Molecular biology laboratories need a benchtop real-time PCR system: an instrument that cycles the temperature of 96 small samples and reads each one's fluorescence after every cycle. Benches are crowded, with a shelf above them, so the lid must open under the shelf. A computer runs the instrument, lid included. If the power fails, the user must still get the samples out with ordinary tools.

It takes sealed 96-well plates to ANSI/SLAS (127.76 x 85.48 mm, 9 mm pitch) and 0.2 ml tubes (17 degree cone, 5.6 mm across at the seat's mouth). Their tops stand 4 to 10 mm above the seats. No condensation may form under the film. Users also want a temperature gradient from front to back. It excites at 450-490 and 515-535 nm and detects at 510-530 and 560-580 nm, in three combinations, in a lit room. Spilled samples must stay away from live parts, and surfaces are wiped with 70% ethanol. Connections are an IEC C14 inlet and USB type B.

The maker builds instruments, with a sheet-metal and machine shop. Its press brake bends each sheet to an inside radius of one thickness, and assembly is by hand.

| Target | Limit |
|---|---|
| Yearly volume | 1,500 |
| Size, lid open or shut, without plugs | 370 wide x 630 deep x 400 mm high |
| Mass | 25 kg |
| Mains | 100 to 240 V, 850 W |
| Sample block | 4 to 95 °C, peak heating 4 °C/s or more |
| Force on the sealed ware | 80 to 200 N |
| Reading all wells, all combinations | 15 s |
| Error of the reading position at any well | 0.3 mm |
| Push of the closing lid | 100 N |
| Open lid to plate, seen from above | 40 mm or more |

The designer's answer:

**What the samples ask for**

Three things act on the plate at once: a block below that heats and cools, a hot plate above that presses the seal, and optics that look through that plate. Holding 4 °C in a warm room rules out a heater with a fan, so the block gets Peltier modules. The load cases are the 80 to 200 N on the seal, the motors at stall, and some 475 W of module power that must leave as warm air.

**Opening under a shelf**

The optics look down into the wells, so they sit in the lid. A lid hinged at the back would be about 256 mm long and start 178 mm above the bench. Upright, it reaches 434 mm, over the 400 mm limit. A drawer for the block would drag the heat sink and about 20 A of leads with it on every run.

The lid therefore slides straight back into the rear shell on two hardened 12 mm shafts, 246 mm apart. It travels 214 mm and leaves 55 mm between its front edge and the plate. The height stays 356 mm. Bush blocks meet the rail supports at both ends of travel.

The lid motor gives 0.1 N m on an 8 mm lead. Without friction that is 2π x 100 / 8 = 79 N, so the motor cannot push the lid harder than the limit. The steep thread also lets a hand push the lid back with the power off.

**The same force on low and tall ware**

A motor pressing the plate directly would reach its stall force, roughly 290 N with friction, which is over the limit. Four springs stand between the yoke that the motor drives and the scanning head. Each has 1.2 mm wire, 10.8 mm mean diameter and 10 coils, so its rate is 81500 x 1.2⁴ / (8 x 10.8³ x 10) = 1.68 N/mm. Pressed 15 mm, four give 101 N, and the head adds 15 to 20 N of weight.

A sensor on the yoke watches a flag on the head. The yoke stops at the same spring length whatever the ware's height. The 2 mm lead holds the load without current.

Lifting the yoke 20 mm raises the head 14.5 mm, and the guide pins then clear their sockets by 4 mm. After a power cut, a screwdriver through a plugged hole in the cover turns the motor's slotted shaft ten times for the same lift. Under a low shelf, the instrument must first be drawn forward to make room for the screwdriver.

**Putting light into 96 wells**

A fixed camera is the simple choice. The corner well lies 58.7 mm off centre. Even from the 400 mm height limit, about 232 mm above the film, the camera would see it at 14 degrees, while the cone's wall leans only 8.5. It would need a lens as large as the plate.

Instead, a small shuttle carries three channels 9 mm apart, each with filters for the brief's bands, beam splitter and photodiode. The lamps that shine down through them aren't in the model yet. To bring every channel over every column it needs ±58.5 mm and has ±60.3. Across the rows it needs ±31.5 mm and has ±33.5.

Rails alone would leave the optics' position to the whole lid. Two 6.7 mm pins on the scanner base enter 7.0 mm sockets on the deck plate, beside the block, and leave 0.15 mm of play to each side. They also lock the lid.

A painted steel hood and a foam skirt round the heated plate shade the wells from room light.

**Heating 155 g quickly**

The aluminium block has 96 cones of 17 degrees, 5.6 mm across at the mouth, as the tubes need. Its body, 106.4 x 70.4 mm, fits inside a plate's skirt. Holes between the wells and cross passages bring it down to about 155 g, or 140 J/K. At 4 °C/s it takes 560 W. Six modules at 24 V and 3.3 A use 475 W and also pump heat up from the sink. About 720 W in all is an estimate, for 5.1 °C/s. Three modules stand in front and three behind, so driving the rows differently gives the gradient.

Modules need even pressure. A glass-filled PPS retainer bears on the block's flange and on the sink, with eight screws on disc springs between. Half of 8 x 975 N reaches the modules: 3.9 kN on 7,350 mm², or 0.53 MPa. The soft gaskets seal, and the one on the sink also locates the modules.

The skived sink has 51 fins, 90 mm high. At its free flow of 87 m³/h, the fan's air warms by about 16 °C for 475 W; the fins will cut that flow, so the working flow and the sink's temperature must be worked out before release. A closed duct takes the air over the supply and main board to the rear. A cut-out on the sink and a thermal fuse in the block guard against a runaway.

Above the plate, an 80 W foil between an aluminium contact plate and an insulating laminate is meant to keep the film hot enough to stay dry.

**Carrying loads, shedding spills**

The chassis and deck plate are 2 mm galvanised steel and carry everything. The seal's force goes down through block and sink and back up through lid and rails, so it closes within the deck plate. The power supply and main board stand side by side behind the sink, which keeps the width to 330 mm. The rear panel holds the C14 inlet and has an opening for USB type B; the main board's socket is still to be drawn.

The bay round the block is sealed with foam, and spills are wiped from it. Liquid in the rail troughs runs over the deck plate's sides, outside the chassis, to drains in the tray.

**Making 1,500 a year**

- Covers, deck and tray: injection-moulded PC-ABS V0, with draft and walls of mostly 3 mm. The louvres, bosses and snaps would otherwise be hand work. The side louvres need slides.
- Chassis, ducts, frames and stage: laser-cut and bent, with pressed-in nuts. This needs no stamping dies. Every bend keeps the brake's one radius per thickness.
- Block, optics body, bush blocks and rail supports: milled aluminium. Pins, posts and sockets: turned.
- Gaskets and skirt: cut from flat silicone and foam.
- Bought: motors with lead screws, ball bushes, miniature guides, fan, 600 W supply, modules, optics, fused inlet with its switch, and drag chain.

**Order of assembly**

The sink, modules, block and retainer are built as one stack and hung under the deck plate. Sockets, deck and rails follow. The scanning head, yoke and lift motor go into the lid frame, and the lid is screwed to its bushes with the pins in their sockets, so that the pins set its place. The exhaust duct, lid motor, lid cover and cheeks complete the deck unit. It drops on to the chassis, which already holds supply, board, fan and front panel. Tray, side shells, top shell and rear panel close the body.

**Check against the brief**

| Target | Verdict |
|---|---|
| 1,500 a year | Processes chosen for it; not costed |
| Size | Met: 330 x 565 x 356 mm, lid open or shut |
| Mass | Met: about 21 kg |
| Mains | Met: 600 W of output takes 750 W even at 80% efficiency |
| 4 to 95 °C, 4 °C/s | To be tested; estimate 5.1 °C/s for the bare block |
| 80 to 200 N | Met while the clamp sensor works: 115 to 120 N over the whole range of ware; missed if it fails |
| 15 s reading | To be tested; eight rows of 117 mm need more than 62 mm/s, or 6.2 turns a second, as the row changes take time too |
| 0.3 mm reading position | To be tested; pin play takes 0.15 mm, and the block has no dowels, so its place must be set at assembly |
| Lid push | Met for a steady push: 79 N at most; the moving lid's blow is to be tested |
| Open lid to plate | Met: 55 mm |

Dry film, the gradient, stray light, the path of spills and the hand force after a power cut are also to be tested. Resistance to 70% ethanol isn't shown: PC-ABS and the PC window can craze where snaps, screws or moulding stress them, so wiping trials on finished parts must come first.

Weak spots, all of them still open:

- If the clamp sensor fails, the lift motor can press the ware with its stall force, about 290 N. Before release, the controller must also count the motor's steps down from the lift's home sensor and stop at the yoke's place for the lowest ware, except when the yoke clamps the parked shuttle for transport, with the block empty. The model still lacks this step-counted stop.
- Modules and lid heater take 19.8 + 3.3 = 23.1 A of the supply's 25 A, so the controller must hold the module current down.
- The skirt dips only 2.5 mm into the bay when the film lies 5.8 mm above the seats. Above ware tops of about 8.3 mm it no longer dips in, and the hood alone shades the optics. For tops of 10 mm the 8 mm skirt must become more than 1.7 mm thicker.
- The stage is driven above one of its two rails, not midway between them, so racking must be checked at speed.

design.py (build123d, millimetres) builds the pieces and their assembly, and ends with product, the parts list, where each made piece names the folder of its shop programs. Its other words: bodies: what moves as one, the first standing still; joins: how the copies of a body hold; joints: a tree, each at 0 in the pose drawn; after: joints that move first; holds_by: the pair that keeps a setting, or hand, or load; loose: taken away before the rest moves; stops: copies that meet at the end of a range; couples: gears, screws, belts and cables; followers: pushed along until they touch; springs: their two ends; cables: drawn only; order: each copy with the way it comes from, and how far; show: about six seconds of the product at work; pushed: stays until it is moved on; bends: pressed aside as the other moves; in_place: wound, tied or threaded where it sits; yearly: how many are made in a year; spec: the ratings, loads, sizes and flows of such a product. Part 1 of 4:

FILE: design.py
"""Benchtop 96-well real-time PCR system with a sliding, heated lid and a scanning optics shuttle."""

import math
from functools import cache

from build123d import *


# Covers. The middle of the block lies at x = y = 0; all covers and frames share this datum.
WALL, SEAM = 3, 0.4
INSIDE_R, LAND = WALL / 2, 1.2  # in the corners between walls; the blunt edge where a wall runs out
WAIST, REAR = 160, 416  # height of the widest line; rear face
# Sections: half width, shoulder, crown, shoulder radius, hip, keel, hip radius
SHELL = 165, (150.5, 344.5), 356, 38, (143, 11.5), 11.5, 33.5
FRONT = 150.5, (139, 337), 346.5, 28, (135, 29), 18, 27
REAR_ROUND, REAR_RIM = 28, 22
ROCKER_Y, ROCKER_R = -20, 420  # the underside sweeps up toward the chin
LEAN, FACE_R = 9, 1500
FACE = Plane((0, -124, WAIST), (1, 0, 0), (0, math.sin(math.radians(LEAN)), math.cos(math.radians(LEAN))))
NOSE_ROUND, NOSE_CREASE, CREASE_LEAN = 20, 3, 0.5
LID_INSET, LID_SETBACK, LID_Z, LID_END = 1, 5, 178, 140
RIM = [(125, 365), (132, 335), (133, 310), (126, 286), (112, 259), (59, 181), (15, 128), (-30, 78), (-54, 58), (-78, 45), (-102, 37.5), (-130, 33)]
SKIRT = [(-130, 29), (-60, 30), (8, 33), (46, 51), (345, 51), (378, 92), (392, 128), (REAR + 5, 136)]
TOP_HALF, PANEL_HALF = 112, 111
TRAY_INSET, TRAY_TOP = 3.5, [(REAR, 140), (386, 134)]
LEDGES, HOOKS, SEAM_Z, PEG_X = [160, 265, 370], [212, 318], 346.6, 106  # the top shell rests, snaps in and pegs the sides together
SNAP_L, SNAP_SPAN, BARB_L, CATCH_Z = 50, 40, 10, SEAM_Z - 1.5  # each barb rides on a bridge that bends 0.8 under 12 N; with the rear panel off, a finger frees it
SHELF_X, SHELF_Y, SHELF_T = 104, [175, 315], 2.85  # the side shells are screwed down on the deck plate through the open top
DRAINS = [(-60, 110), (60, 110)]
LOUVRE_W = 4.6
LID_LOUVRES = [(318, 130, 9.5), (250, 103, 10.2), (184, 56, 11.6)]  # height, first slot, pitch
LID_FIELD = [(134, 318), (-57, 318), (-86, 184), (64, 184), (112, 250)]
CHEEK_LOUVRES = [(156, 30, 12), (100, -20, 13.5), (48, -82, 16.5)]
CHEEK_FIELD = [(42, 155), (-92, 155), (-108, 49), (-78, 49)]
SLOT_Z, SLOT_PITCH, SLOT_H, SLOT_X = 140.5, 7.6, 3.6, 113.8
SLOT_ENDS = [140, 140, 140, 140, 139.5, 139, 138.5, 138, 137.5, 136.5, 135, 133, 130.5, 127]
BEZEL_TOP, BEZEL_T, LIGHT_AT, LIGHT_SIZE, LAMP_Y = 80, 1.4, (124, 60), (28, 11), -121.5
PANEL_T, PANEL_FOOT, PANEL_BELLY = 4, 31, 25
WAVE = [(-106, 137), (-81, 136), (-34, 124), (16, 93), (48, 79), (106, 67)]
RIPPLE = [(-106, 78), (-87, 75), (-68, 67), (-50, 51)]
DECK_Z, BAND_Z, BAND_HALF, DECK_END = 175, 161, 152, 114
DECK_BACK = Plane((0, DECK_END, DECK_Z), (1, 0, 0), (0, 1, -math.tan(math.radians(4))))  # the mould's halves shut on this leaning end
BAY, BAY_FLOOR, BAY_OPENING, BAY_Z = (160, 132, 17), (142, 108, 8), (131, 89, 4), 160
BAY_ROUND, DECK_MARKS, MARK_D = 3, [(-100, 2), (100, 2)], 9
TROUGH_W, TROUGH_Z, TROUGH_Y = 30, 152.5, -96
SOCKETS, SOCKET_TOP = [(-94, -72), (94, 72)], 177

# Chassis
SHEET, DUCT_T, BASE_T = 2, 1, 3  # bent to an inside radius of one thickness
M3_CLINCH, M4_CLINCH = 4.2, 5.4  # holes for self-clinching nuts and standoffs
FLOOR_Z, CHASSIS_HALF, CHASSIS_Y, WALL_TOP = 38, 136, (-45, 388), 141
FLOOR_TOP = FLOOR_Z + SHEET
POST_Y, POST_Z, BACK_Y, FRONT_WALL = 372, (75, 240), 411, 20  # rear posts; face for the rear panel; setback of the front wall
FEET, FOOT_H, FOOT_SEAT = [(x, y) for x in (-100, 100) for y in (0, 376)], 15, 4.2
SHELL_BOSS = 386, 226
CHEEK_BOSSES, CHEEK_SEAT, CHEEK_NOSE = [(25, 105), (-12, 70)], CHASSIS_HALF + 2.5, (-103, 130)
PANEL_BOSSES = [(x, z) for x in (-88, 88) for z in (-85, -32)]  # on the leaning face
REAR_SCREWS = [(x, z) for x in (-120, 120) for z in (90, 225)]
PLATE_Z, PLATE_Y, UPSTAND = 143.5, (-110, 370), 9.5  # underside of the deck plate, top of the heat sink
PLATE_TOP = PLATE_Z + SHEET
PLATE_SCREWS = [(y, 130) for y in (62, 200, 340)]
DECK_BOSSES = [(x, y) for x in (-94, 94) for y in (-93, 20, 100)]
GROMMET_AT, EARTH_AT, PANEL_EARTH, INLET_AT, USB_X = (99, 136), (-100, 392), (-70, 155), (-70, 110), 30
DUCT_HALF, DUCT_Y, FAN_Z, FAN_PITCH = 79, (-48, 91), 92, 82.5
DUCT_SCREWS = [(x, y) for x in (-88, 88) for y in (-18, 55)]
EXHAUST_X, EXHAUST_Y, EXHAUST_Z = (-48, DUCT_HALF), (DUCT_Y[1] + 0.5, 143, BACK_Y - 0.5), 90  # sides; front, step and mouth; floor
EXHAUST_SEAM = [(y, EXHAUST_Z + 9) for y in (170, 385)]
SUPPLY_AT, SUPPLY_SPACER = (-68, 258), 5
# The inlet's switch: in each pole a sprung plunger rides over the fulcrum of a see-saw contact blade; depths are from the rocker's pivot
PIVOT, PIVOT_D, POLE_PITCH, TILT, BLADE_TILT = (0, 14, 2), 1.8, 7, 9, 12
SWITCH_WELL, KEY_FOOT, STEM = (19.2, 13), (8.2, -3), (5, 4, 10.5)
FULCRUM, BLADE_HALF, BLADE_T, BLADE_RISE, BLADE_EAR, CONTACT_X = 14, 8.4, 0.5, 5.2, (1, 5.4), 7.5
PLUNGER_D, PLUNGER_L = 2.4, 7
CLICK_WIRE, CLICK_COILS, CLICK_FREE, CLICK_FITTED, CLICK_RATE = 0.3, 10, 9, 6, 0.89

# Thermal block: wells 96, pitch 9, for an SBS plate or 0.2 ml tubes
PITCH, COLUMNS, ROWS = 9, 12, 8
WELL_D, WELL_DEPTH, WELL_CONE, LIGHTENING_D = 5.6, 10, 17, 6
SINK, SINK_BASE, FIN, FIN_PITCH, FINS, FIN_H = (150.8, 140), 12, 0.8, 3, 51, 90
PELTIER, PELTIER_T, ZONE_PITCH = 35, 4, 36
MODULE_FIELD = 2 * ZONE_PITCH + PELTIER + 0.2, ZONE_PITCH + PELTIER + 0.2
BLOCK, BLOCK_H, BLOCK_FLANGE, FLANGE_T = (106.4, 70.4), 14.5, (114, 78), 2  # only the body rises into an SBS plate's skirt, 111 x 75 inside
PASSAGE_D, PASSAGE_END, PASSAGE_Z = 5, 2 * PITCH, FLANGE_T + 2.6  # cross passages leave 155 g of block, for 5.1 K/s at 720 W of heat
BLOCK_Z = PLATE_Z + PELTIER_T
BLOCK_TOP = BLOCK_Z + BLOCK_H
SENSOR_SLOT, SLOT_DEPTH, FUSE_HOLE = 1.6, 1.2, (2.5, 7.7)
GASKET, GASKET_T, GASKET_FITTED = (110, 74), 1, 0.8  # on the block's flange
FOAM, FOAM_T, FOAM_FITTED, BAY_FOAM_T, BAY_FOAM_FITTED = (120, 84), 2, 1.4, 3, 2.1  # on the sink, and under the deck
RETAINER, LIP_T, LEAD_GAP = (138, 96, 7.5), 2, (6, 2.8)  # its heights are measured from the sink
LIP_Z, RETAINER_RIM = PELTIER_T + FLANGE_T, BAY_Z - WALL - BAY_FOAM_FITTED - PLATE_Z
CLAW_X, CLAW_Y, CLAW_W, CLAW_T, HEEL = [-52, -18, 18, 52], 53.5, 20, 4, 0.5
DISC_STACK = 3.1  # six disc springs, half a turn down from 3.5: 975 N
PCR_PLATE, PCR_PLATE_H, FILM_Z = (127.76, 85.48), 16, BLOCK_TOP + 5.8

# Lid slide
RAIL_X, RAIL_Z, RAIL_D, RAIL_SEAT, LID_TRAVEL = 123, 167, 12, 10, 214
SUPPORT, SUPPORT_R, BUSH_BLOCK, BUSH_D, FOOT_Z = (26, 14, 30), 3, (26, 30, 38), 21, 192
BUSH_SEAT = BUSH_D + 0.03  # room for retaining compound
BUSH_Y, BUSH_HOLES, SUPPORT_HOLES = [-47, 110], [(2, -9), (2, 9)], [(-4.5, 0), (4.5, 0)]
SUPPORT_Y = [BUSH_Y[0] - (BUSH_BLOCK[1] + SUPPORT[1]) / 2, BUSH_Y[1] + (BUSH_BLOCK[1] + SUPPORT[1]) / 2 + LID_TRAVEL]
SOCKET_D, SOCKET_BORE, PIN_D, PIN_L = 12, 7, 6.7, 14  # the pins' play takes up 0.3 of error in their spacing
SOCKET_SPIGOT, PIN_SPIGOT = (6, SHEET - 0.3), (5, BASE_T - 0.5)  # they stand in reamed holes
DRIVE_Y, DRIVE_Z = 376, 170  # face and axis of the lid motor
CHAIN, CHAIN_R, CHAIN_X, CHAIN_Y, CHAIN_Z = (15, 10), 28, 40, (237, 150), 158.5  # the loom's drag chain: fixed and moving mouth, lower run
CHAIN_BEND = CHAIN_Y[1] + LID_TRAVEL / 2 + 2

# Lid frame and clamp
FRAME_HALF, FRAME_TOP, FRAME_Y, LID_BACK = 115, 290, (-87, 127.5), 130
BACK_SCREW, SIDE_SCREW, COVER_SCREWS, LOOM_AT = (115, 270), (115, 215), [(-70, 318), (70, 318)], (CHAIN_X, 308)
COVER_PAD, COVER_SEAT, COVER_RIB = FRAME_HALF + 30, 148.1, 2.72
PLUG_AT, PLUG_HEAD, LIFT_TAIL = FRONT[2] - LID_INSET - 1.5, (8.5, 1.5), 7  # with no power, a screwdriver winds the clamp up through the plug's hole
CONTACT_T, FOIL_T, BACKING_T, SPACER_T, PRESS_PLATE, EYE_D = 3, 0.3, 6.4, 3, (116, 102), 4.5
BASE, BASE_Y, BASE_Z = (210, 175), 1.5, FILM_Z + CONTACT_T + FOIL_T + BACKING_T + SPACER_T
BASE_TOP = BASE_Z + BASE_T
DARK_SKIRT, DARK_SKIRT_IN, DARK_SKIRT_T = (151, 124, 15), (132, 107, 8), 8
SEAT_Z, YOKE_Z, YOKE_HALF, CLIP_Z, POST_END = 224, 256, 73, 263.5, 292
LIFT, OVERRUN = 20, 10  # the yoke stops when its sensor sees the scanner base's flag, so ware from 3 lower to 8 higher than this plate gets the same 100 N
BUFFER, BUFFER_AT = (15, 22), (45, 49.5)  # for transport the yoke runs on, and clamps the parked shuttle under this
HEAD_LIFT = LIFT - (CLIP_Z - YOKE_Z - SHEET)
SPRING = {"wire": 1.2, "outer": 12, "active_coils": 10, "free_length": 47, "fitted_length": YOKE_Z - SEAT_Z}  # 25 N each
# Scanner; the stage and shuttle are measured from the optical axes
GUIDE_H, CARRIAGE_L, GUIDE_X, Y_GUIDE, X_GUIDE, GUIDE_Y = 10, 28.9, 85, 100, 149, 18.5
SCAN_X, SCAN_Y = GUIDE_X - 7.5 - (5.5 + CARRIAGE_L) / 2, 33.5  # the carriages stop on screw heads
STAGE_Z = BASE_TOP + GUIDE_H
STAGE_TOP, STAGE_BACK, X_FACE, X_AXIS, Y_FACE, Y_AXIS_Z = STAGE_Z + SHEET, 38, -83, (16, BASE_Z + 40), 95, BASE_Z + 30
TAIL_Z = STAGE_TOP + GUIDE_H
SHUTTLE_HALF, SHUTTLE_Y, SHUTTLE_Z, LUG_X = 14, (-17, 7, 30), (BASE_Z + 6.5, BASE_Z + 30.5), 9
CHANNELS, SPLITTER_Z, LENS_SEAT, LENS_T, FILTER_T = [-PITCH, 0, PITCH], BASE_Z + 11, 5, 2.5, 1
FLEX_T, X_FLEX, Y_FLEX = 0.3, (SHUTTLE_Z[1] + 3, 9), (17, 16)  # edge and width of the two flat cables
# Lead screw motors: flange, length, hole pitch, thread; screw, length, lead; nut flange, thickness, barrel, length, hole pitch, holes; thread depth
LID_MOTOR = 42.3, 32, 31, 3, 8, 258, 8, 22, 3.5, 10.2, 15, 16, 4, 4.5  # 0.1 N m stalls it at 52 N; when its encoder lags, the lid stops and backs off
LIFT_MOTOR = 42.3, 34, 31, 3, 8, 44, 2, 22, 3.5, 10.2, 15, 16, 4, 4.5  # 0.25 N m stalls it at 290 N; its screw locks itself
X_MOTOR = 28, 28, 23, 2.5, 5, 162, 10, 19, 3, 8, 8, 13.5, 2, 2.5
Y_MOTOR = 28, 28, 23, 2.5, 5, 97, 10, 19, 3, 8, 8, 13.5, 2, 2.5
SCREW_PITCH = 2
# Boards: place, size, screw holes, and where each lead plugs in
BOARD_T, STANDOFF_H = 1.6, 10
MAIN_AT, MAIN, MAIN_HOLES = (59, 317, FLOOR_Z + STANDOFF_H), (118, 184), [(x, y) for x in (-52, 52) for y in (-86, 0, 81)]
MAIN_PLUGS = {"supply": (-49, 66), "lid": (36, 84), "lid motor": (0, 84), "encoder": (17, 84), "fan": (-52, -70), "lamp": (-52, -56), "cut-out": (-52, -42), "home": (-52, -28),
              **{f"zone {k + 1}": (50, y) for k, y in enumerate((-70, -46, -22, 16, 40, 64))}}
LID_BOARD_AT, LID_BOARD, LID_HOLES = (0, 74, FRAME_TOP - SHEET + STANDOFF_H), (104, 94), [(x, y) for x in (-47, 47) for y in (-42, 42)]
LID_PLUGS = {"lid": (28, 39), "heater": (4, 39), "lift motor": (-28, -41), "x motor": (0, -41), "y motor": (28, -41), "detector": (46, 14),
             "lift home": (-46, 28), "x home": (-46, 16), "y home": (-46, 4), "clamp home": (-46, -8)}
LID_GROMMET_AT, HEATER_LEAD, HEATER_LEAD_D = (92, 30), (-36, 45), 7
LOOM_D, BUNDLE_D, CLIP_T, LID_CLIP, PLATE_CLIP, BUNDLE_CLIP = 6, 10, 1.2, (CHAIN_X + 11, 265), (CHAIN_X + 11, 195), (105, 68)  # screws of the cable clips
DETECTOR_Z, DETECTOR_Y, DETECTOR_HOLES = SHUTTLE_Z[1] + SPACER_T, (-37, 5), [(-9, -13), (9, -13)]
DETECTOR_PLUGS = {"detector": (0, -32.5), **{f"diode {k + 1}": (x, -19.5) for k, x in enumerate(CHANNELS)}}

UP, DOWN, LEFT, RIGHT, FORE, AFT = (0, 0, 1), (0, 0, -1), (-1, 0, 0), (1, 0, 0), (0, -1, 0), (0, 1, 0)
LOW = Align.CENTER, Align.CENTER, Align.MIN
HIGH = Align.CENTER, Align.CENTER, Align.MAX


def grid(dx, dy, nx=2, ny=2, at=(0, 0)):
    return [(at[0] + (i - (nx - 1) / 2) * dx, at[1] + (j - (ny - 1) / 2) * dy) for i in range(nx) for j in range(ny)]


WELLS, ZONES = grid(PITCH, PITCH, COLUMNS, ROWS), grid(ZONE_PITCH, ZONE_PITCH, 3, 2)
LIGHTENING = [p for p in grid(PITCH, PITCH, COLUMNS + 1, ROWS + 1) if p != (0, 0)]  # the solid centre keeps a plate out of the wrong holes
PASSAGES = [[PITCH * k for k in range(1 - n // 2, n // 2) if k] for n in (COLUMNS, ROWS)]
SINK_SCREWS, RETAINER_SCREWS, PRESS_SCREWS, POSTS = grid(139, 122), [(x, s * CLAW_Y) for x in CLAW_X for s in (-1, 1)], grid(100, 90), grid(118, 159, at=(0, BASE_Y))
FAN_HOLES, SUPPLY_HOLES = grid(FAN_PITCH, FAN_PITCH, at=(0, FAN_Z)), grid(50, 150, at=SUPPLY_AT)
SHELF_SCREWS, EXHAUST_SCREWS = [(s * SHELF_X, y) for s in (-1, 1) for y in SHELF_Y], grid(100, 150, at=(sum(EXHAUST_X) / 2, 270))
CHAIN_FOOT, CHAIN_HEAD = grid(23, 0, 2, 1, (CHAIN_X, CHAIN_Y[0] + 6)), grid(23, 0, 2, 1, (CHAIN_X, CHAIN_Z + 2 * CHAIN_R - 11))
SUPPORTS = [(x, y) for x in (-RAIL_X, RAIL_X) for y in SUPPORT_Y]
BUSHES = [(x, y) for x in (-RAIL_X, RAIL_X) for y in BUSH_Y]
SUPPORT_SCREWS = [(x + dx, y + dy) for x, y in SUPPORTS for dx, dy in SUPPORT_HOLES]
FOOT_SCREWS = [(x + math.copysign(dx, x), y + dy) for x, y in BUSHES for dx, dy in BUSH_HOLES]
MAIN_SCREWS = [(MAIN_AT[0] + x, MAIN_AT[1] + y) for x, y in MAIN_HOLES]
LID_BOARD_SCREWS = [(LID_BOARD_AT[0] + x, LID_BOARD_AT[1] + y) for x, y in LID_HOLES]
Y_GUIDE_SCREWS, X_GUIDE_SCREWS = grid(2 * GUIDE_X, 80, at=(0, GUIDE_Y)) + grid(2 * GUIDE_X, 40, at=(0, GUIDE_Y)), grid(40, 0, 4, 1, (0, GUIDE_Y))
STAGE_SCREWS = [p for x in (-GUIDE_X, GUIDE_X) for p in grid(15, 10, at=(x, GUIDE_Y))]
SHUTTLE_SCREWS = grid(10, 15, at=(0, GUIDE_Y))
Y_STOPS = grid(0, 2 * SCAN_Y + CARRIAGE_L + 5.5, 1, 2, (GUIDE_X - 7.5, GUIDE_Y))
LID_HOME, LIFT_HOME, X_HOME, Y_HOME = (0, LID_BACK + 7), (-40, 0), (-50, BASE_Z + 27), (0, 66)  # screws of the four home sensors
CLAMP_SENSOR = POSTS[2][1], CLIP_Z
SENSOR_EYE, SENSOR_H, FLAG_GAP, FLAG_W, TONGUE_W = 8, 5, 2.5, 12, 32  # lid and clamp each show their sensor a bright flag, with nothing behind it


# ---------------------------------------------------------------- covers
def side_plane(x):
    return Plane.YZ.offset(x)


def level(z):
    return Plane.XY.offset(z)


def front_plane(y):
    return Plane.XZ.offset(-y)


def on_face(setback):
    """The leaning front as a sketch plane: x across, y up from the waist, z forward."""
    return Plane(FACE.from_local_coords((0, setback, 0)), (1, 0, 0), -FACE.y_dir)


@cache
def section(sizes, inset=0):
    """Barrel sides, crowned top and round corners, seen from the front."""
    half, (sx, sz), crown, shoulder_r, (hx, hz), keel, hip_r = sizes
    with BuildSketch() as outline:
        with BuildLine():
            for s in (1, -1):
                TangentArc((s * half, WAIST), (s * sx, sz), tangent=(0, 1))
                TangentArc((s * half, WAIST), (s * hx, hz), tangent=(0, -1))
            ThreePointArc((-sx, sz), (0, crown), (sx, sz))
            ThreePointArc((-hx, hz), (0, keel), (hx, hz)) if keel < hz else Line((-hx, hz), (hx, hz))
        make_face()
        fillet(outline.vertices().group_by(Axis.Y)[-1], shoulder_r)
        fillet(outline.vertices().group_by(Axis.Y)[0], hip_r)
    with BuildSketch() as inner:  # concentric arcs
        with BuildLine():
            for edge in outline.edges():
                normals = [(edge @ t, (edge % t).cross(Vector(0, 0, 1))) for t in (0, 0.5, 1)]
                a, b, c = [p - n * math.copysign(inset, n.dot(p - Vector(0, WAIST)) * inset) for p, n in normals]
                Line(a, c) if edge.geom_type == GeomType.LINE else ThreePointArc(a, b, c)
        make_face()
    return inner.sketch


@cache
def tunnel(sizes, inset, start=-170, end=REAR + 40):
    with BuildPart() as body:
        with BuildSketch(front_plane(start)):
            add(section(sizes, inset))
        extrude(amount=start - end)
    return body.part


@cache
def hull(inset, chin=True):
    """The form of the three shells and the tray."""
    with BuildPart() as body:
        add(tunnel(SHELL, inset, ROCKER_Y, REAR - inset))
        fillet(body.faces().sort_by(Axis.Y)[-1].edges(), REAR_ROUND - inset)
        if chin:
            revolve(body.faces().sort_by(Axis.Y)[0], Axis((0, ROCKER_Y, ROCKER_R), (-1, 0, 0)), 26)
    return body.part


@cache
def behind_face(setback):
    """All that lies behind the leaning, slightly bowed front."""
    with BuildPart() as body:
        with BuildSketch(FACE.offset(-220)):
            with BuildLine():
                RadiusArc((-200, setback + FACE_R - math.sqrt(FACE_R**2 - 200**2)), (200, setback + FACE_R - math.sqrt(FACE_R**2 - 200**2)), -FACE_R)
                Polyline(edges()[0] @ 0, (-200, 360), (200, 360), edges()[0] @ 1)
            make_face()
        extrude(amount=500)
    return body.part


@cache
def nose(inset, setback, wall=0):
    """The form of lid and cheeks: the sides round in and meet the front at a crease."""
    with BuildPart() as body:
        add(tunnel(FRONT, inset + wall, -170, 190))
        add(behind_face(setback + wall - NOSE_CREASE).rotate(Axis(FACE.origin, (-1, 0, 0)), CREASE_LEAN), mode=Mode.INTERSECT)
        fillet(body.faces().sort_by(Axis.Y)[0].edges(), NOSE_ROUND - wall)
        add(behind_face(setback + wall), mode=Mode.INTERSECT)
    return body.part


@cache
def behind_rim(shift=(0, 0), draft=0.012):
    """All that lies behind the sweeping front edge of the shells."""
    with BuildPart() as body:
        with BuildSketch(side_plane(SHELL[0] + 5)):
            with BuildLine():
                edge = Spline([(y + shift[0], z + shift[1]) for y, z in RIM])
                Polyline(edge @ 1, (RIM[-1][0] + shift[0], 0), (REAR + 20, 0), (REAR + 20, 380), ((edge @ 0).X, 380), edge @ 0)
            make_face()
        extrude(amount=70, dir=(-1, draft, -draft))
    return body.part


def boss(plane, length, d=8.6, bore=3.3, depth=None):
    """A drafted screw boss from the plane along its normal, cored from that end."""
    with BuildPart() as body:
        with Locations(plane):
            Cone(d / 2, d / 2 + length * 0.01, length, align=LOW)
            Cone(bore / 2, bore / 2 - (depth or length) * 0.01, depth or length, align=LOW, mode=Mode.SUBTRACT)
    return body.part


def feather(room, foot):
    """What comes off a curved wall at its level foot, so that it ends in a land."""
    with BuildPart() as body:
        extrude(room.solid().split(level(foot + LAND)).faces().filter_by(Plane.XY)[0], amount=2 * LAND, dir=DOWN)
    return body.part


def peg_slots():
    with BuildPart() as slots:
        with BuildSketch(level(SEAM_Z - 3)):
            with Locations(*[(PEG_X, y) for y in LEDGES]):
                SlotOverall(4.6, 4.2, 90)
        extrude(amount=15)
    return slots.part


def shelf_holes():
    with BuildPart() as pins:
        with Locations(*[(SHELF_X, y, PLATE_TOP - 1) for y in SHELF_Y]):
            Cone(2.45, 2.35, SHELF_T + 2, align=LOW)
    return pins.part


@cache
def make_right_shell():
    with BuildPart(mode=Mode.PRIVATE) as shelves:
        with BuildSketch(side_plane(SHELF_X - 6)):
            with Locations(*[(y, PLATE_TOP + 0.35) for y in SHELF_Y]):
                Rectangle(20, SHELF_T - 0.45, align=(Align.CENTER, Align.MIN))
                with Locations((-9, 0), (9, 0)):
                    Rectangle(2, 6, align=(Align.CENTER, Align.MIN))
        extrude(amount=70, taper=-0.52)
        with Locations(*[(SHELF_X, y, PLATE_TOP) for y in SHELF_Y]):
            Cylinder(5, 1, align=LOW)
        with BuildSketch(side_plane(TOP_HALF)):  # catches for the top shell
            with Locations(*[(y, CATCH_Z) for y in HOOKS]):
                Rectangle(BARB_L + 4, 2.5, align=(Align.CENTER, Align.MIN))
        extrude(amount=18, taper=-0.52)
        add(hull(1), mode=Mode.INTERSECT)
        add(shelf_holes(), mode=Mode.SUBTRACT)
    with BuildPart(mode=Mode.PRIVATE) as ledges:
        with BuildSketch(side_plane(PEG_X - 5)):
            with Locations(*[(y, SEAM_Z - 1.03) for y in LEDGES]):
                Rectangle(12, 2)
        extrude(amount=35, taper=-0.6)
        add(hull(1), mode=Mode.INTERSECT)
        add(peg_slots(), mode=Mode.SUBTRACT)
    with BuildPart(mode=Mode.PRIVATE) as rim:
        add(hull(1))
        add(behind_rim((3.6, -2.4), -0.012), mode=Mode.SUBTRACT)
        add(tunnel(FRONT, -2.5), mode=Mode.SUBTRACT)
    with BuildPart(mode=Mode.PRIVATE) as inside:
        add(boss(Plane((CHASSIS_HALF, *SHELL_BOSS), z_dir=(1, 0, 0)), 30, depth=23))
        add(hull(1), mode=Mode.INTERSECT)
    with BuildPart() as shell:
        add(hull(0))
        add(hull(WALL), mode=Mode.SUBTRACT)
        add([rim.part, inside.part])
        add(behind_rim(), mode=Mode.INTERSECT)
        add(tunnel(SHELL, REAR_RIM, REAR - 15), mode=Mode.SUBTRACT)
        with BuildSketch(side_plane(TOP_HALF)):
            Polygon(*SKIRT, (REAR + 5, 370), (SKIRT[0][0], 370), align=None)
            fillet(vertices().filter_by_position(Axis.X, -100, 385), 45)
        extrude(amount=60, dir=(1, 0, -0.012), mode=Mode.INTERSECT)
        rim_back = shell.faces().filter_by(GeomType.EXTRUSION).sort_by(SortBy.AREA)[-2]
        fillet(rim_back.edges().sort_by(Axis.X)[-1], INSIDE_R)  # it runs on along the whole rim
        add(feather(hull(WALL), SKIRT[0][1]), mode=Mode.SUBTRACT)
        add([ledges.part, shelves.part])
    return shell.part


def make_left_shell():
    return make_right_shell().mirror(Plane.YZ)


@cache
def make_top_shell():
    with BuildPart(mode=Mode.PRIVATE) as lip:
        with BuildSketch(side_plane(0)):
            Polygon((120, 340), (133, 340), (133.4, 365), (120, 365), align=None)
        extrude(amount=TOP_HALF, both=True)
        add(hull(1, False), mode=Mode.INTERSECT)
        add(tunnel(FRONT, -2.5), mode=Mode.SUBTRACT)
    with BuildPart() as shell:
        add(hull(0, False))
        add(hull(WALL, False), mode=Mode.SUBTRACT)
        add(lip.part)
        add(tunnel(SHELL, REAR_RIM, REAR - 15), mode=Mode.SUBTRACT)
        with BuildSketch(side_plane(SEAM - TOP_HALF)):
            Polygon((131.5, 340), (REAR + 5, 320), (REAR + 5, 365), (RIM[0][0] + 0.6, 365), align=None)
        extrude(amount=2 * (TOP_HALF - SEAM), mode=Mode.INTERSECT)
        for outline, length in ((((-2.4, 2), (-2.3, -5), (-0.5, -5), (-0.41, 2)), SNAP_L), (((-1, -5), (-0.5, -5), (0.8, -2), (0.78, -1.62), (-1, -1.6)), BARB_L)):
            with BuildSketch(*[front_plane(y) for y in HOOKS]):  # bridges and their barbs
                for s in (1, -1):
                    Polygon(*[(s * (TOP_HALF + x), SEAM_Z + z) for x, z in outline][::s], align=None)
            extrude(amount=length / 2, both=True)
        with Locations(*[(x, y, SEAM_Z - 1.2) for x in (-TOP_HALF, TOP_HALF) for y in HOOKS]):
            Box(5, SNAP_SPAN, 1.1, align=LOW, mode=Mode.SUBTRACT)
        with Locations(*[(x, y, SEAM_Z - 3) for x in (-PEG_X, PEG_X) for y in LEDGES]):
            Cone(1.9, 2, 5, align=LOW)
    return shell.part


@cache
def make_tray():
    with BuildPart() as tray:
        add(hull(TRAY_INSET))
        add(hull(TRAY_INSET + WALL), mode=Mode.SUBTRACT)
        add(tunnel(SHELL, REAR_RIM, REAR - 15), mode=Mode.SUBTRACT)
        with BuildSketch(side_plane(-170)):
            Polygon((-122, 0), (REAR, 0), *TRAY_TOP, (340, 57), (42, 57), (4, 39), (-70, 36), (-121, 29), align=None)
            with Locations(*[(349 + 5 * k, 72 + 8.4 * k) for k in range(7)]):  # vent notches under the shell's rear edge
                Trapezoid(3.4, 14, 88, rotation=180, mode=Mode.SUBTRACT)
        extrude(amount=340, mode=Mode.INTERSECT)
        for x, y in FEET:  # the chassis stands on four posts over the feet
            with Locations((x, y, FOOT_H + 1)):
                Cone(5.3, 5, FLOOR_Z - FOOT_H - 1, align=LOW)
            with Locations((x, y, FOOT_H)):
                Cone(2.3, 2.55, FLOOR_Z - FOOT_H, align=LOW, mode=Mode.SUBTRACT)
        with Locations(*[(x, y, FOOT_H) for x, y in DRAINS]):
            Cone(3, 3.1, WALL + 1, align=LOW, mode=Mode.SUBTRACT)
    return tray.part


@cache
def louvres(rows, field, count):
    """Curved slots that follow the rim, cut off at the edge of their field."""
    with BuildPart() as slots:
        with BuildSketch(side_plane(132)):
            for k in range(count):
                with BuildLine(mode=Mode.PRIVATE) as middle:
                    arc = ThreePointArc([(y - k * pitch, z) for z, y, pitch in rows])
                    longer = ThreePointArc(arc @ -0.1, arc @ 0.5, arc @ 1.1)
                SlotArc(longer, LOUVRE_W)
            Polygon(*field, align=None, mode=Mode.INTERSECT)
            add([f for f in faces() if f.area < 40], mode=Mode.SUBTRACT)
        extrude(amount=25)
    return slots.part


def lid_louvres():
    return louvres(tuple(LID_LOUVRES), tuple(LID_FIELD), 20)


def cheek_louvres():
    return louvres(tuple(CHEEK_LOUVRES), tuple(CHEEK_FIELD), 11)


def cover_holes():
    """For the screw in each side of the lid, which stays under the shell."""
    with BuildPart() as holes:
        with Locations(side_plane(COVER_PAD) * Pos(SIDE_SCREW)):
            Cone(2.5, 2.55, 4, align=LOW)
        with Locations(side_plane(COVER_SEAT) * Pos(SIDE_SCREW)):
            Cone(4.5, 4.6, 4, align=LOW)
    return holes.part


def plug_seat():
    """The plug lies flush, over the lift motor's slotted shaft."""
    return turned((0, -3), (6.1, -3), (6.15, 0), (PLUG_HEAD[0] + 0.2, 0), (PLUG_HEAD[0] + 0.3, 3), (0, 3)).moved(Pos(0, 0, PLUG_AT))


@cache
def make_lid_cover():
    with BuildPart(mode=Mode.PRIVATE) as ribs:
        with BuildSketch(level(COVER_SCREWS[0][1] - 8)):
            with Locations(*[(x + math.copysign(8, x), LID_BACK + 1.39) for x, _ in COVER_SCREWS]):
                Rectangle(34, 2.5)
        extrude(amount=40, taper=-0.5)
        for x, z in COVER_SCREWS:
            with BuildSketch(front_plane(LID_BACK)):
                with Locations((x, z - 5)):
                    Trapezoid(5, 15, 89)
            extrude(amount=5, both=True, mode=Mode.SUBTRACT)
        with BuildSketch(level(FRAME_TOP)):
            with Locations((-90, -85), (90, -85)):
                Rectangle(1.4, 30)
        extrude(amount=62, taper=-0.5)
        with BuildSketch(level(SIDE_SCREW[1] - 7)):
            with GridLocations(2 * COVER_PAD + 2.2, 0, 2, 1), Locations((0, SIDE_SCREW[0])):
                Rectangle(2, 12)
        extrude(amount=20, taper=-0.55)
        add(nose(LID_INSET, LID_SETBACK, 1.5), mode=Mode.INTERSECT)
    with BuildPart(mode=Mode.PRIVATE) as room:
        add(nose(LID_INSET, LID_SETBACK, WALL))
        fillet(room.faces().filter_by(GeomType.CYLINDER).sort_by(Axis.Y)[0].edges(), WALL)  # behind the crease
    with BuildPart() as cover:
        add(nose(LID_INSET, LID_SETBACK))
        add(room.part, mode=Mode.SUBTRACT)
        with BuildSketch(side_plane(-160)):
            Polygon((-150, LID_Z), (LID_END - 2, LID_Z), (LID_END, 360), (-150, 360), align=None)
        extrude(amount=320, mode=Mode.INTERSECT)
        add(ribs.part)
        fillet([cover.edges().sort_by_distance((x, y, FRONT[2] - 2 * WALL))[0] for x, _ in COVER_SCREWS for y in (LID_BACK, LID_BACK + COVER_RIB)], INSIDE_R)  # roots of the screwed ribs
        add(plug_seat(), mode=Mode.SUBTRACT)
        for cut in (lid_louvres(), cover_holes()):
            add([cut, cut.mirror(Plane.YZ)], mode=Mode.SUBTRACT)
    return cover.part


@cache
def front_slots(count):
    with BuildPart() as slots:
        with BuildSketch(front_plane(-150)):
            for k, end in enumerate(SLOT_ENDS[:count]):
                with Locations(((SLOT_X + end) / 2, SLOT_Z - k * SLOT_PITCH)):
                    Rectangle(end - SLOT_X, SLOT_H)
        extrude(amount=-45)
        add(behind_face(WALL + 4.5), mode=Mode.SUBTRACT)
    return slots.part


@cache
def cheek():
    with BuildPart(mode=Mode.PRIVATE) as bosses:
        for y, z in CHEEK_BOSSES:
            with Locations(Plane((CHASSIS_HALF, y, z), z_dir=(1, 0, 0))):
                Cone(6.5, 6.7, 16, align=LOW)
        add(boss(side_plane(CHASSIS_HALF + SHEET) * Pos(CHEEK_NOSE), 11, 7.4, 2.8, 8.4))
        add(nose(0, 0, 1.5), mode=Mode.INTERSECT)
    with BuildPart() as body:
        add(nose(0, 0))
        add(nose(0, 0, WALL), mode=Mode.SUBTRACT)
        with BuildSketch(side_plane(PANEL_HALF + SEAM)):
            Polygon((-150, PANEL_FOOT), (-100, PANEL_FOOT), (-45, 54), (0, 56), (42, 98), (62, BAND_Z - 0.8), (-150, BAND_Z - 0.8), align=None)
        extrude(amount=42, taper=-0.6, mode=Mode.INTERSECT)
        add(feather(nose(0, 0, WALL), PANEL_FOOT), mode=Mode.SUBTRACT)
        add(bosses.part)
        add(cheek_louvres(), mode=Mode.SUBTRACT)
        add(cheek_holes(), mode=Mode.SUBTRACT)
    return body.part


@cache
def cheek_holes():
    with BuildPart() as holes:
        for y, z in CHEEK_BOSSES:
            with Locations(Plane((CHASSIS_HALF, y, z), z_dir=(1, 0, 0))):
                Cone(2.25, 2.3, 4, align=LOW)
            with Locations(Plane((CHEEK_SEAT, y, z), z_dir=(1, 0, 0))):
                Cone(4.3, 4.5, 16, align=LOW)
    return holes.part


def make_left_cheek():
    with BuildPart() as body:
        add(cheek())
        add(front_slots(14), mode=Mode.SUBTRACT)
    return body.part.mirror(Plane.YZ)


@cache
def bezel_seat(gap=0):
    """The shallow field at the foot of the right cheek."""
    with BuildPart() as seat:
        with BuildSketch(front_plane(-155)):
            Polygon((PANEL_HALF + SEAM - 2 + 5 * gap, PANEL_FOOT + 1 + gap), (135 - gap, PANEL_FOOT + 1 + gap), (139 - gap, BEZEL_TOP - gap), (PANEL_HALF + SEAM - 2 + 5 * gap, BEZEL_TOP - gap), align=None)
            fillet(vertices().group_by(Axis.Y)[0].sort_by(Axis.X)[-1], 23 - gap)
        extrude(amount=-40)
        add(behind_face(BEZEL_T), mode=Mode.SUBTRACT)
    return seat.part


def light_hole(gap, taper=0):
    with BuildPart() as hole:
        with BuildSketch(front_plane(-141)):
            with Locations(LIGHT_AT):
                SlotOverall(LIGHT_SIZE[0] + 2 * gap, LIGHT_SIZE[1] + 2 * gap, 90)
        extrude(amount=-15, taper=taper)
    return hole.part


def make_right_cheek():
    with BuildPart() as body:
        add(cheek())
        add([front_slots(8), bezel_seat(), light_hole(0.15)], mode=Mode.SUBTRACT)
    return body.part


def make_light_bezel():
    with BuildPart() as bezel:
        add(bezel_seat(SEAM))
        add(behind_face(0), mode=Mode.INTERSECT)
        add(light_hole(0.15), mode=Mode.SUBTRACT)
    return bezel.part


def make_light_window():
    with BuildPart(mode=Mode.PRIVATE) as flange:
        add(light_hole(2))
        add(behind_face(WALL), mode=Mode.INTERSECT)
    with BuildPart() as window:
        add([light_hole(-0.15, -1), flange.part])
        add(behind_face(0), mode=Mode.INTERSECT)
        add(behind_face(WALL + 1.2), mode=Mode.SUBTRACT)
        with Locations(Plane((LIGHT_AT[0], LAMP_Y - 1, LIGHT_AT[1]), z_dir=(0, -1, 0))):  # socket for the lamp
            Cone(3.9, 4, 9.5, align=LOW)
            Cone(2.62, 2.53, 7.8, align=LOW, mode=Mode.SUBTRACT)
    return window.part


@cache
def panel_relief():
    """The sunk field, which fades out toward the foot, with its waves and stripes."""
    with BuildPart(mode=Mode.PRIVATE) as pattern:
        with BuildSketch(on_face(-2)):
            with Locations((0, -WAIST)):
                with GridLocations(1, 7.5, 1, 13), Locations((0, 89)):
                    Rectangle(204, 3.7)
            with BuildLine():
                wave, ripple = (Spline([(x, z - WAIST) for x, z in line]) for line in (WAVE, RIPPLE))
                Polyline(wave @ 1, (106, -130), (-50, -130), ripple @ 1)
                Line(ripple @ 0, wave @ 0)
            make_face(mode=Mode.SUBTRACT)
            for line in (WAVE, RIPPLE):
                with BuildLine():
                    upper, lower = (Spline([(x, z - WAIST + dz) for x, z in line]) for dz in (0.5, -5))
                    Line(upper @ 0, lower @ 0)
                    Line(upper @ 1, lower @ 1)
                make_face()
        extrude(amount=-12)
        add(field_floor(0.8), mode=Mode.SUBTRACT)
    with BuildPart(mode=Mode.PRIVATE) as limit:
        with BuildSketch(on_face(-2)):
            with Locations((0, -73)):
                RectangleRounded(212, 112, 9)
        extrude(amount=-12)
    with BuildPart() as relief:
        add(limit.part)
        add(field_floor(0), mode=Mode.SUBTRACT)
        add(pattern.part)
        add(limit.part, mode=Mode.INTERSECT)
    return relief.part


def field_floor(depth):
    """All that lies behind the floor of the field, which is bowed like the front."""
    sag = PANEL_HALF**2 / (2 * FACE_R)
    with BuildPart() as body:
        with BuildSketch(FACE.offset(-150)):
            with BuildLine():
                bow = Bezier((-PANEL_HALF, depth + sag), (0, depth - sag), (PANEL_HALF, depth + sag))
                Polyline(bow @ 1, (PANEL_HALF, 30), (-PANEL_HALF, 30), bow @ 0)
            make_face()
        extrude(amount=160)
    return body.part.rotate(Axis(FACE.from_local_coords((0, 0, -116)), (1, 0, 0)), -1)


def make_front_panel():
    with BuildPart() as panel:
        with BuildSketch(on_face(-2)):
            with BuildLine():
                foot = ThreePointArc((-PANEL_HALF, PANEL_FOOT - WAIST - 1), (0, PANEL_BELLY - WAIST - 1), (PANEL_HALF, PANEL_FOOT - WAIST - 1))
                Polyline(foot @ 1, (PANEL_HALF, 1), (-PANEL_HALF, 1), foot @ 0)
            make_face()
        extrude(amount=-14, taper=1)
        add(behind_face(0), mode=Mode.INTERSECT)
        add(behind_face(PANEL_T), mode=Mode.SUBTRACT)
        add(panel_relief(), mode=Mode.SUBTRACT)
        for x, z in PANEL_BOSSES:
            add(boss(on_face(FRONT_WALL).shift_origin(FACE.from_local_coords((x, FRONT_WALL, z))), 14.2, depth=13))
    return panel.part


@cache
def deck_form(wall=0):
    """The top of the deck, with the band round its front and sides."""
    with BuildPart() as body:
        for z, draft in ((BAND_Z - wall / 3, 0), (DECK_Z - wall, 0.4)):
            y, half = FACE.origin.Y - 1.5 + wall + (z - WAIST) * math.tan(math.radians(LEAN)), BAND_HALF - wall - draft
            with BuildSketch(level(z)):
                with BuildLine():
                    bow = ThreePointArc((-half, y + 7.5), (0, y), (half, y + 7.5))
                    Polyline(bow @ 1, (half, 180), (-half, 180), bow @ 0)
                make_face()
                fillet(vertices().group_by(Axis.Y)[0], 15 - wall)
        loft(ruled=True)
        fillet(body.faces().sort_by(Axis.Z)[-1].edges(), INSIDE_R if wall else 2.5)
    return body.part


@cache
def deck_hollows(wall=0):
    """The bay round the block with its rounded rim, the two rail troughs and two round marks."""
    with BuildPart() as body:
        for z, (length, width, r) in ((BAY_Z - wall, BAY_FLOOR), (DECK_Z - wall / 2, BAY)):
            with BuildSketch(level(z)):
                RectangleRounded(length + 2 * wall, width + 2 * wall, r + wall)
        loft(ruled=True)
        fillet(body.faces().sort_by(Axis.Z)[0].edges(), INSIDE_R + wall)
        if not wall:
            with Locations((0, 0, DECK_Z)):
                Box(BAY[0] + 2 * BAY_ROUND, BAY[1] + 2 * BAY_ROUND, 1, align=LOW)
            fillet(body.faces().filter_by(Plane.XY).sort_by(Axis.Z)[1].inner_wires().edges(), BAY_ROUND)
            with Locations(*[(x, y, DECK_Z) for x, y in DECK_MARKS]):
                Cone(MARK_D / 2 - 0.3, MARK_D / 2, 0.3, align=HIGH)
        with BuildSketch(level(DECK_Z - wall / 2)):
            with Locations((-RAIL_X, TROUGH_Y + 150), (RAIL_X, TROUGH_Y + 150)):
                RectangleRounded(TROUGH_W + 2 * wall, 300 + 2 * wall, 4 + wall)
        extrude(amount=TROUGH_Z - DECK_Z - wall / 2, taper=1.5)
        fillet(body.faces().group_by(Axis.Z)[0].edges(), INSIDE_R + wall)
    return body.part


@cache
def socket_bosses():
    with BuildPart() as bosses:
        with Locations(*[(x, y, DECK_Z) for x, y in SOCKETS]):
            Cone(10, 8, 1.5, align=LOW)
    return bosses.part


def make_deck():
    with BuildPart() as deck:
        add(deck_form())
        add(deck_form(WALL), mode=Mode.SUBTRACT)
        add([deck_hollows(WALL), socket_bosses()])
        add(deck_hollows(), mode=Mode.SUBTRACT)
        with BuildSketch(level(BAY_Z)):
            RectangleRounded(*BAY_OPENING)
            with Locations((-RAIL_X, SUPPORT_Y[0]), (RAIL_X, SUPPORT_Y[0])):
                Rectangle(SUPPORT[0] + 1, SUPPORT[1] + 1)
        extrude(amount=-12, taper=-1, mode=Mode.SUBTRACT)
        with Locations(*[(x, y, DECK_Z - WALL) for x, y in SOCKETS]):
            Cone(6.3, 6.2, 4.5, align=LOW, mode=Mode.SUBTRACT)
        for x, y in DECK_BOSSES:
            add(boss(Plane((x, y, PLATE_TOP)), DECK_Z - PLATE_TOP - 2, depth=DECK_Z - PLATE_TOP - 2.5))
        split(bisect_by=DECK_BACK, keep=Keep.BOTTOM)
        ceiling = deck.faces().filter_by(Plane.XY).filter_by_position(Axis.Z, DECK_Z - WALL - 0.1, DECK_Z - WALL + 0.1).edges()
        fillet([ceiling.sort_by_distance((x, 0, DECK_Z))[0] for x in (-RAIL_X, 0, RAIL_X)], INSIDE_R)  # all round the troughs and the bay
    return deck.part


# ---------------------------------------------------------------- sheet metal
def strip(*points, t=SHEET):
    """Section of a bent sheet: the points run along one face, and the metal lies to their left."""
    face = [Vector(p) for p in points]
    normals = [Vector(0, 0, 1).cross(b - a).normalized() for a, b in zip(face, face[1:])]
    back = [p + (m + n) * (t / (1 + m.dot(n))) for p, m, n in zip(face, [normals[0], *normals], [*normals, normals[-1]])]
    with BuildSketch() as outline:
        Polygon(*face, *back[::-1], align=None)
        for a, b, m, n in zip(face[1:], back[1:], normals, normals[1:]):
            for corner, radius in zip((b, a) if m.cross(n).Z > 0 else (a, b), (t, 2 * t)):
                fillet(outline.vertices().sort_by_distance(corner)[0], radius)
    return outline.sketch


def holes(plane, *sizes, depth=SHEET + 1):
    """Round holes both ways from a plane, as (diameter, places). Tapped holes have the thread's major diameter."""
    return [plane * Pos(p) * Cylinder(d / 2, 2 * depth, mode=Mode.PRIVATE) for d, places in sizes for p in places]


def motor_seat(motor, at):
    return (22.4, [at]), (motor[3] + 0.4, grid(motor[2], motor[2], at=at))


def nut_seat(motor, at, play=0.4):
    return (motor[9] + 0.3, [at]), (motor[3] + play, nut_holes(motor, at))


def nut_holes(motor, at):
    return (grid(motor[11], 0, 2, 1, at) + grid(0, motor[11], 1, 2, at))[:motor[12]]

def make_chassis():
    h, top = CHASSIS_HALF, FACE.from_local_coords((0, FRONT_WALL, -22))
    with BuildPart() as chassis:
        with BuildSketch(front_plane(CHASSIS_Y[0])):
            add(strip((-h, WALL_TOP), (-h, FLOOR_Z), (h, FLOOR_Z), (h, WALL_TOP)))
        extrude(amount=CHASSIS_Y[0] - CHASSIS_Y[1])
        with BuildSketch(level(POST_Z[0])):
            add(strip((h, POST_Y), (h, BACK_Y), (h - 24, BACK_Y)))
            add(strip((24 - h, BACK_Y), (-h, BACK_Y), (-h, POST_Y)))
        extrude(amount=POST_Z[1] - POST_Z[0])
        with BuildSketch(side_plane(0)):
            add(strip((top.Y, top.Z), (top.Y - (top.Z - FLOOR_Z) * math.tan(math.radians(LEAN)), FLOOR_Z), (0, FLOOR_Z)))
        extrude(amount=100, both=True)
        with Locations((0, CHASSIS_Y[1], FLOOR_Z)):
            Box(236, 32, SHEET, align=LOW)
        add(holes(level(FLOOR_Z), (M4_CLINCH, FEET + DUCT_SCREWS), (4, [EARTH_AT]), (4.5, SUPPLY_HOLES), (M3_CLINCH, MAIN_SCREWS)), mode=Mode.SUBTRACT)
        for x in (-h, h):
            add(holes(side_plane(x), (M4_CLINCH, CHEEK_BOSSES + PLATE_SCREWS), (4.8, [SHELL_BOSS])), mode=Mode.SUBTRACT)
        add(holes(on_face(FRONT_WALL), (4.8, PANEL_BOSSES)), mode=Mode.SUBTRACT)
        add(holes(front_plane(BACK_Y), (M4_CLINCH, REAR_SCREWS)), mode=Mode.SUBTRACT)
    return chassis.part


def make_deck_plate():
    """It roofs supply and mains terminals; its rear upstand sends spills over the sides, outside the chassis, to the tray's drains."""
    h, low = CHASSIS_HALF + SHEET, PLATE_SCREWS[0][1] - 8
    with BuildPart() as plate:
        with BuildSketch(front_plane(PLATE_Y[0])):
            add(strip((h, low), (h, PLATE_TOP), (-h, PLATE_TOP), (-h, low)))
        extrude(amount=PLATE_Y[0] - PLATE_Y[1])
        with BuildSketch(side_plane(0)):
            add(strip((PLATE_Y[1] - 10, PLATE_Z), (DRIVE_Y, PLATE_Z), (DRIVE_Y, PLATE_Z + UPSTAND)))
        extrude(amount=h - 3 * SHEET, both=True)
        with Locations((0, DRIVE_Y - SHEET / 2, PLATE_Z + UPSTAND)):  # tab for the lid motor
            Box(52, SHEET, DRIVE_Z + 22 - PLATE_Z - UPSTAND, align=LOW)
        with BuildSketch(level(PLATE_Z)):
            RectangleRounded(RETAINER[0] + 2, RETAINER[1] + 2, 5)
            RectangleRounded(2 * CLAW_X[-1] + CLAW_W + 2, SINK[1] + 1, 1.5)
        extrude(amount=SHEET, mode=Mode.SUBTRACT)
        add(holes(level(PLATE_Z), (4.5, SINK_SCREWS + SUPPORT_SCREWS + EXHAUST_SCREWS), (SOCKET_SPIGOT[0], SOCKETS), (4.8, DECK_BOSSES), (30, [GROMMET_AT]),
                  (M3_CLINCH, [LID_HOME, *CHAIN_FOOT]), (M4_CLINCH, [PLATE_CLIP, *SHELF_SCREWS])), mode=Mode.SUBTRACT)
        for x in (-h, h):
            add(holes(side_plane(x), (4.8, PLATE_SCREWS), (4.2, [CHEEK_NOSE])), mode=Mode.SUBTRACT)
        add(holes(front_plane(DRIVE_Y), *motor_seat(LID_MOTOR, (0, DRIVE_Z))), mode=Mode.SUBTRACT)
    return plate.part


def make_duct():
    h, (front, back) = DUCT_HALF, DUCT_Y
    with BuildPart() as duct:
        with BuildSketch(level(FLOOR_TOP + 3)):
            add(strip((h, front), (h, back), (-h, back), (-h, front), t=DUCT_T))
        extrude(amount=PLATE_Z - FLOOR_TOP - 3.5)
        with Locations((0, back - DUCT_T / 2, FLOOR_TOP + 0.3)):
            Box(2 * h - 6 * DUCT_T, DUCT_T, 5, align=LOW)
        with BuildSketch(front_plane(front + 20)):
            add(strip((h - DUCT_T, 50), (h - DUCT_T, FLOOR_TOP), (h + 16, FLOOR_TOP), t=DUCT_T))
            add(strip((-h - 16, FLOOR_TOP), (DUCT_T - h, FLOOR_TOP), (DUCT_T - h, 50), t=DUCT_T))
        extrude(amount=front + 45 - back)
        add(holes(level(FLOOR_TOP), (4.8, DUCT_SCREWS)), mode=Mode.SUBTRACT)
        add(holes(front_plane(back), (88, [(0, FAN_Z)]), (4.5, FAN_HOLES)), mode=Mode.SUBTRACT)
    return duct.part


def make_exhaust_duct():
    """It hangs under the deck plate, comes down over the fan, and leads the sink's air past supply and board to the rear panel."""
    (left, right), (front, step, back), low = EXHAUST_X, EXHAUST_Y, FLOOR_TOP + 1
    with BuildPart() as duct:
        with BuildSketch(front_plane(front)):
            add(strip((right, low), (right, PLATE_Z), (left, PLATE_Z), (left, low), t=DUCT_T))
        extrude(amount=front - back)
        with BuildSketch(side_plane(left)):
            Polygon((step, low), (back, low), (back, EXHAUST_Z), (step, EXHAUST_Z), align=None)
        extrude(amount=right - left, mode=Mode.SUBTRACT)
        with Locations((right, step - 20, low)):  # for the fan's lead
            Box(2 * DUCT_T, 8, 6, align=LOW, mode=Mode.SUBTRACT)
        add(holes(level(PLATE_Z), (M4_CLINCH, EXHAUST_SCREWS), (10, [LID_HOME, PLATE_CLIP, *CHAIN_FOOT])), mode=Mode.SUBTRACT)
        for x in EXHAUST_X:
            add(holes(side_plane(x), (3.4, EXHAUST_SEAM)), mode=Mode.SUBTRACT)
    return duct.part


def make_exhaust_floor():
    t, z, (_, step, back), low = DUCT_T, EXHAUST_Z, EXHAUST_Y, FLOOR_TOP + 1
    left, right = EXHAUST_X[0] + t, EXHAUST_X[1] - t
    with BuildPart() as floor:
        with BuildSketch(front_plane(step + 3)):
            add(strip((left, z + 16), (left, z), (right, z), (right, z + 16), t=t))
        extrude(amount=step + 3 - back)
        with BuildSketch(side_plane(left + 2 * t)):
            add(strip((step + 10, z + t), (step - t, z + t), (step - t, low), t=t))
        extrude(amount=right - left - 4 * t)
        with Locations(((left + right) / 2, step - t / 2, low)):
            Box(right - left - 0.6, t, z - low - 3, align=LOW)
        for x in (left, right):
            add(holes(side_plane(x), (M3_CLINCH, EXHAUST_SEAM)), mode=Mode.SUBTRACT)
    return floor.part


def make_rear_panel():
    mouth = sum(EXHAUST_X) / 2, (EXHAUST_Z + PLATE_Z) / 2
    with BuildPart() as panel:
        with BuildSketch(front_plane(BACK_Y)):
            add(section(SHELL, REAR_RIM + 0.5))
            with Locations(*grid(7.5, 0, 16, 1, mouth), *grid(7.5, 0, 3, 1, (100, mouth[1]))):
                SlotOverall(48, 5, 90, mode=Mode.SUBTRACT)
            with Locations(*grid(8, 70, 26, 2, (0, 245))):
                SlotOverall(56, 4, 90, mode=Mode.SUBTRACT)
            with Locations(INLET_AT):  # IEC 60320 C14 inlet
                Rectangle(27.5, 47.5, mode=Mode.SUBTRACT)
            with Locations((USB_X, MAIN_AT[2] + BOARD_T + 5.5)):  # USB type B
                RectangleRounded(14, 13, 1, mode=Mode.SUBTRACT)
        extrude(amount=-SHEET)
        add(holes(front_plane(BACK_Y), (4.8, REAR_SCREWS), (4, [PANEL_EARTH])), mode=Mode.SUBTRACT)
    return panel.part


def make_lid_frame():
    """With the lid back it is a black hood down to the deck, which keeps the louvres' light from the optics."""
    h, toe, (front, back), top = FRAME_HALF, RAIL_X + BUSH_BLOCK[0] / 2, FRAME_Y, FRAME_TOP - SHEET
    with BuildPart() as frame:
        with BuildSketch(front_plane(front)):
            add(strip((SHEET - h, LID_Z), (SHEET - h, top), (h - SHEET, top), (h - SHEET, LID_Z)))
        extrude(amount=front - back)
        with BuildSketch(side_plane(0)):
            add(strip((front - SHEET, LID_Z), (front - SHEET, top), (0, top)))
        extrude(amount=h - 2 * SHEET, both=True)
        with BuildSketch(level(LID_Z)):  # the corners close to 0.3
            with Locations((0, front - 1.5 * SHEET)):
                Rectangle(2 * h, SHEET)
            with Locations(*grid(2 * h - SHEET, 0, 2, 1, (0, front))):
                Rectangle(SHEET, 2 * SHEET - 0.6)
        extrude(amount=top - LID_Z - 2 * SHEET)
        for y in BUSH_Y:  # feet, bent out of the sides
            with Locations((0, y, LID_Z)):
                Box(2 * toe, BUSH_BLOCK[1] + 5, FOOT_Z - LID_Z + 3 * SHEET, align=LOW, mode=Mode.SUBTRACT)
            with BuildSketch(front_plane(y)):
                add(strip((-toe, FOOT_Z), (SHEET - h, FOOT_Z), (SHEET - h, FOOT_Z + 20)))
                add(strip((h - SHEET, FOOT_Z + 20), (h - SHEET, FOOT_Z), (toe, FOOT_Z)))
            extrude(amount=BUSH_BLOCK[1] / 2, both=True)
        add(holes(level(FRAME_TOP), *motor_seat(LIFT_MOTOR, (0, 0)), (10, POSTS), (M3_CLINCH, LID_BOARD_SCREWS + [LIFT_HOME]), (M4_CLINCH, [BUNDLE_CLIP]), (30, [LID_GROMMET_AT])), mode=Mode.SUBTRACT)
        add(holes(level(FOOT_Z), (4.8, FOOT_SCREWS)), mode=Mode.SUBTRACT)
        for x in (-h, h):
            add(holes(side_plane(x), (4.5, [BACK_SCREW, SIDE_SCREW])), mode=Mode.SUBTRACT)
    return frame.part


def make_lid_back():
    h, low, high, flag = FRAME_HALF - SHEET, FOOT_Z + 8, FRAME_TOP - 6, PLATE_TOP + SENSOR_H + FLAG_GAP
    with BuildPart() as back:
        with BuildSketch(level(low)):
            add(strip((h, LID_BACK - 24), (h, LID_BACK), (-h, LID_BACK), (-h, LID_BACK - 24)))
        extrude(amount=high - low)
        with BuildSketch(front_plane(LID_BACK)):
            with Locations((0, high)):
                RectangleRounded(170, 2 * (COVER_SCREWS[0][1] + 8 - high), 5)
            with Locations((0, low)):
                Rectangle(2 * h - 10, low - DECK_Z + 10, align=(Align.CENTER, Align.MAX))
        extrude(amount=SHEET)
        with BuildSketch(side_plane(0)):  # tongue for the drive nut; its tip is the home sensor's flag
            add(strip((LID_BACK - SHEET, low), (LID_BACK - SHEET, flag), (LID_BACK + FLAG_W, flag)))
        extrude(amount=TONGUE_W / 2, both=True)
        add(holes(front_plane(LID_BACK), *nut_seat(LID_MOTOR, (0, DRIVE_Z)), (M4_CLINCH, COVER_SCREWS + [LID_CLIP]), (M3_CLINCH, CHAIN_HEAD), (30, [LOOM_AT])), mode=Mode.SUBTRACT)
        for x in (-h, h):
            add(holes(side_plane(x), (M4_CLINCH, [BACK_SCREW, SIDE_SCREW])), mode=Mode.SUBTRACT)
    return back.part
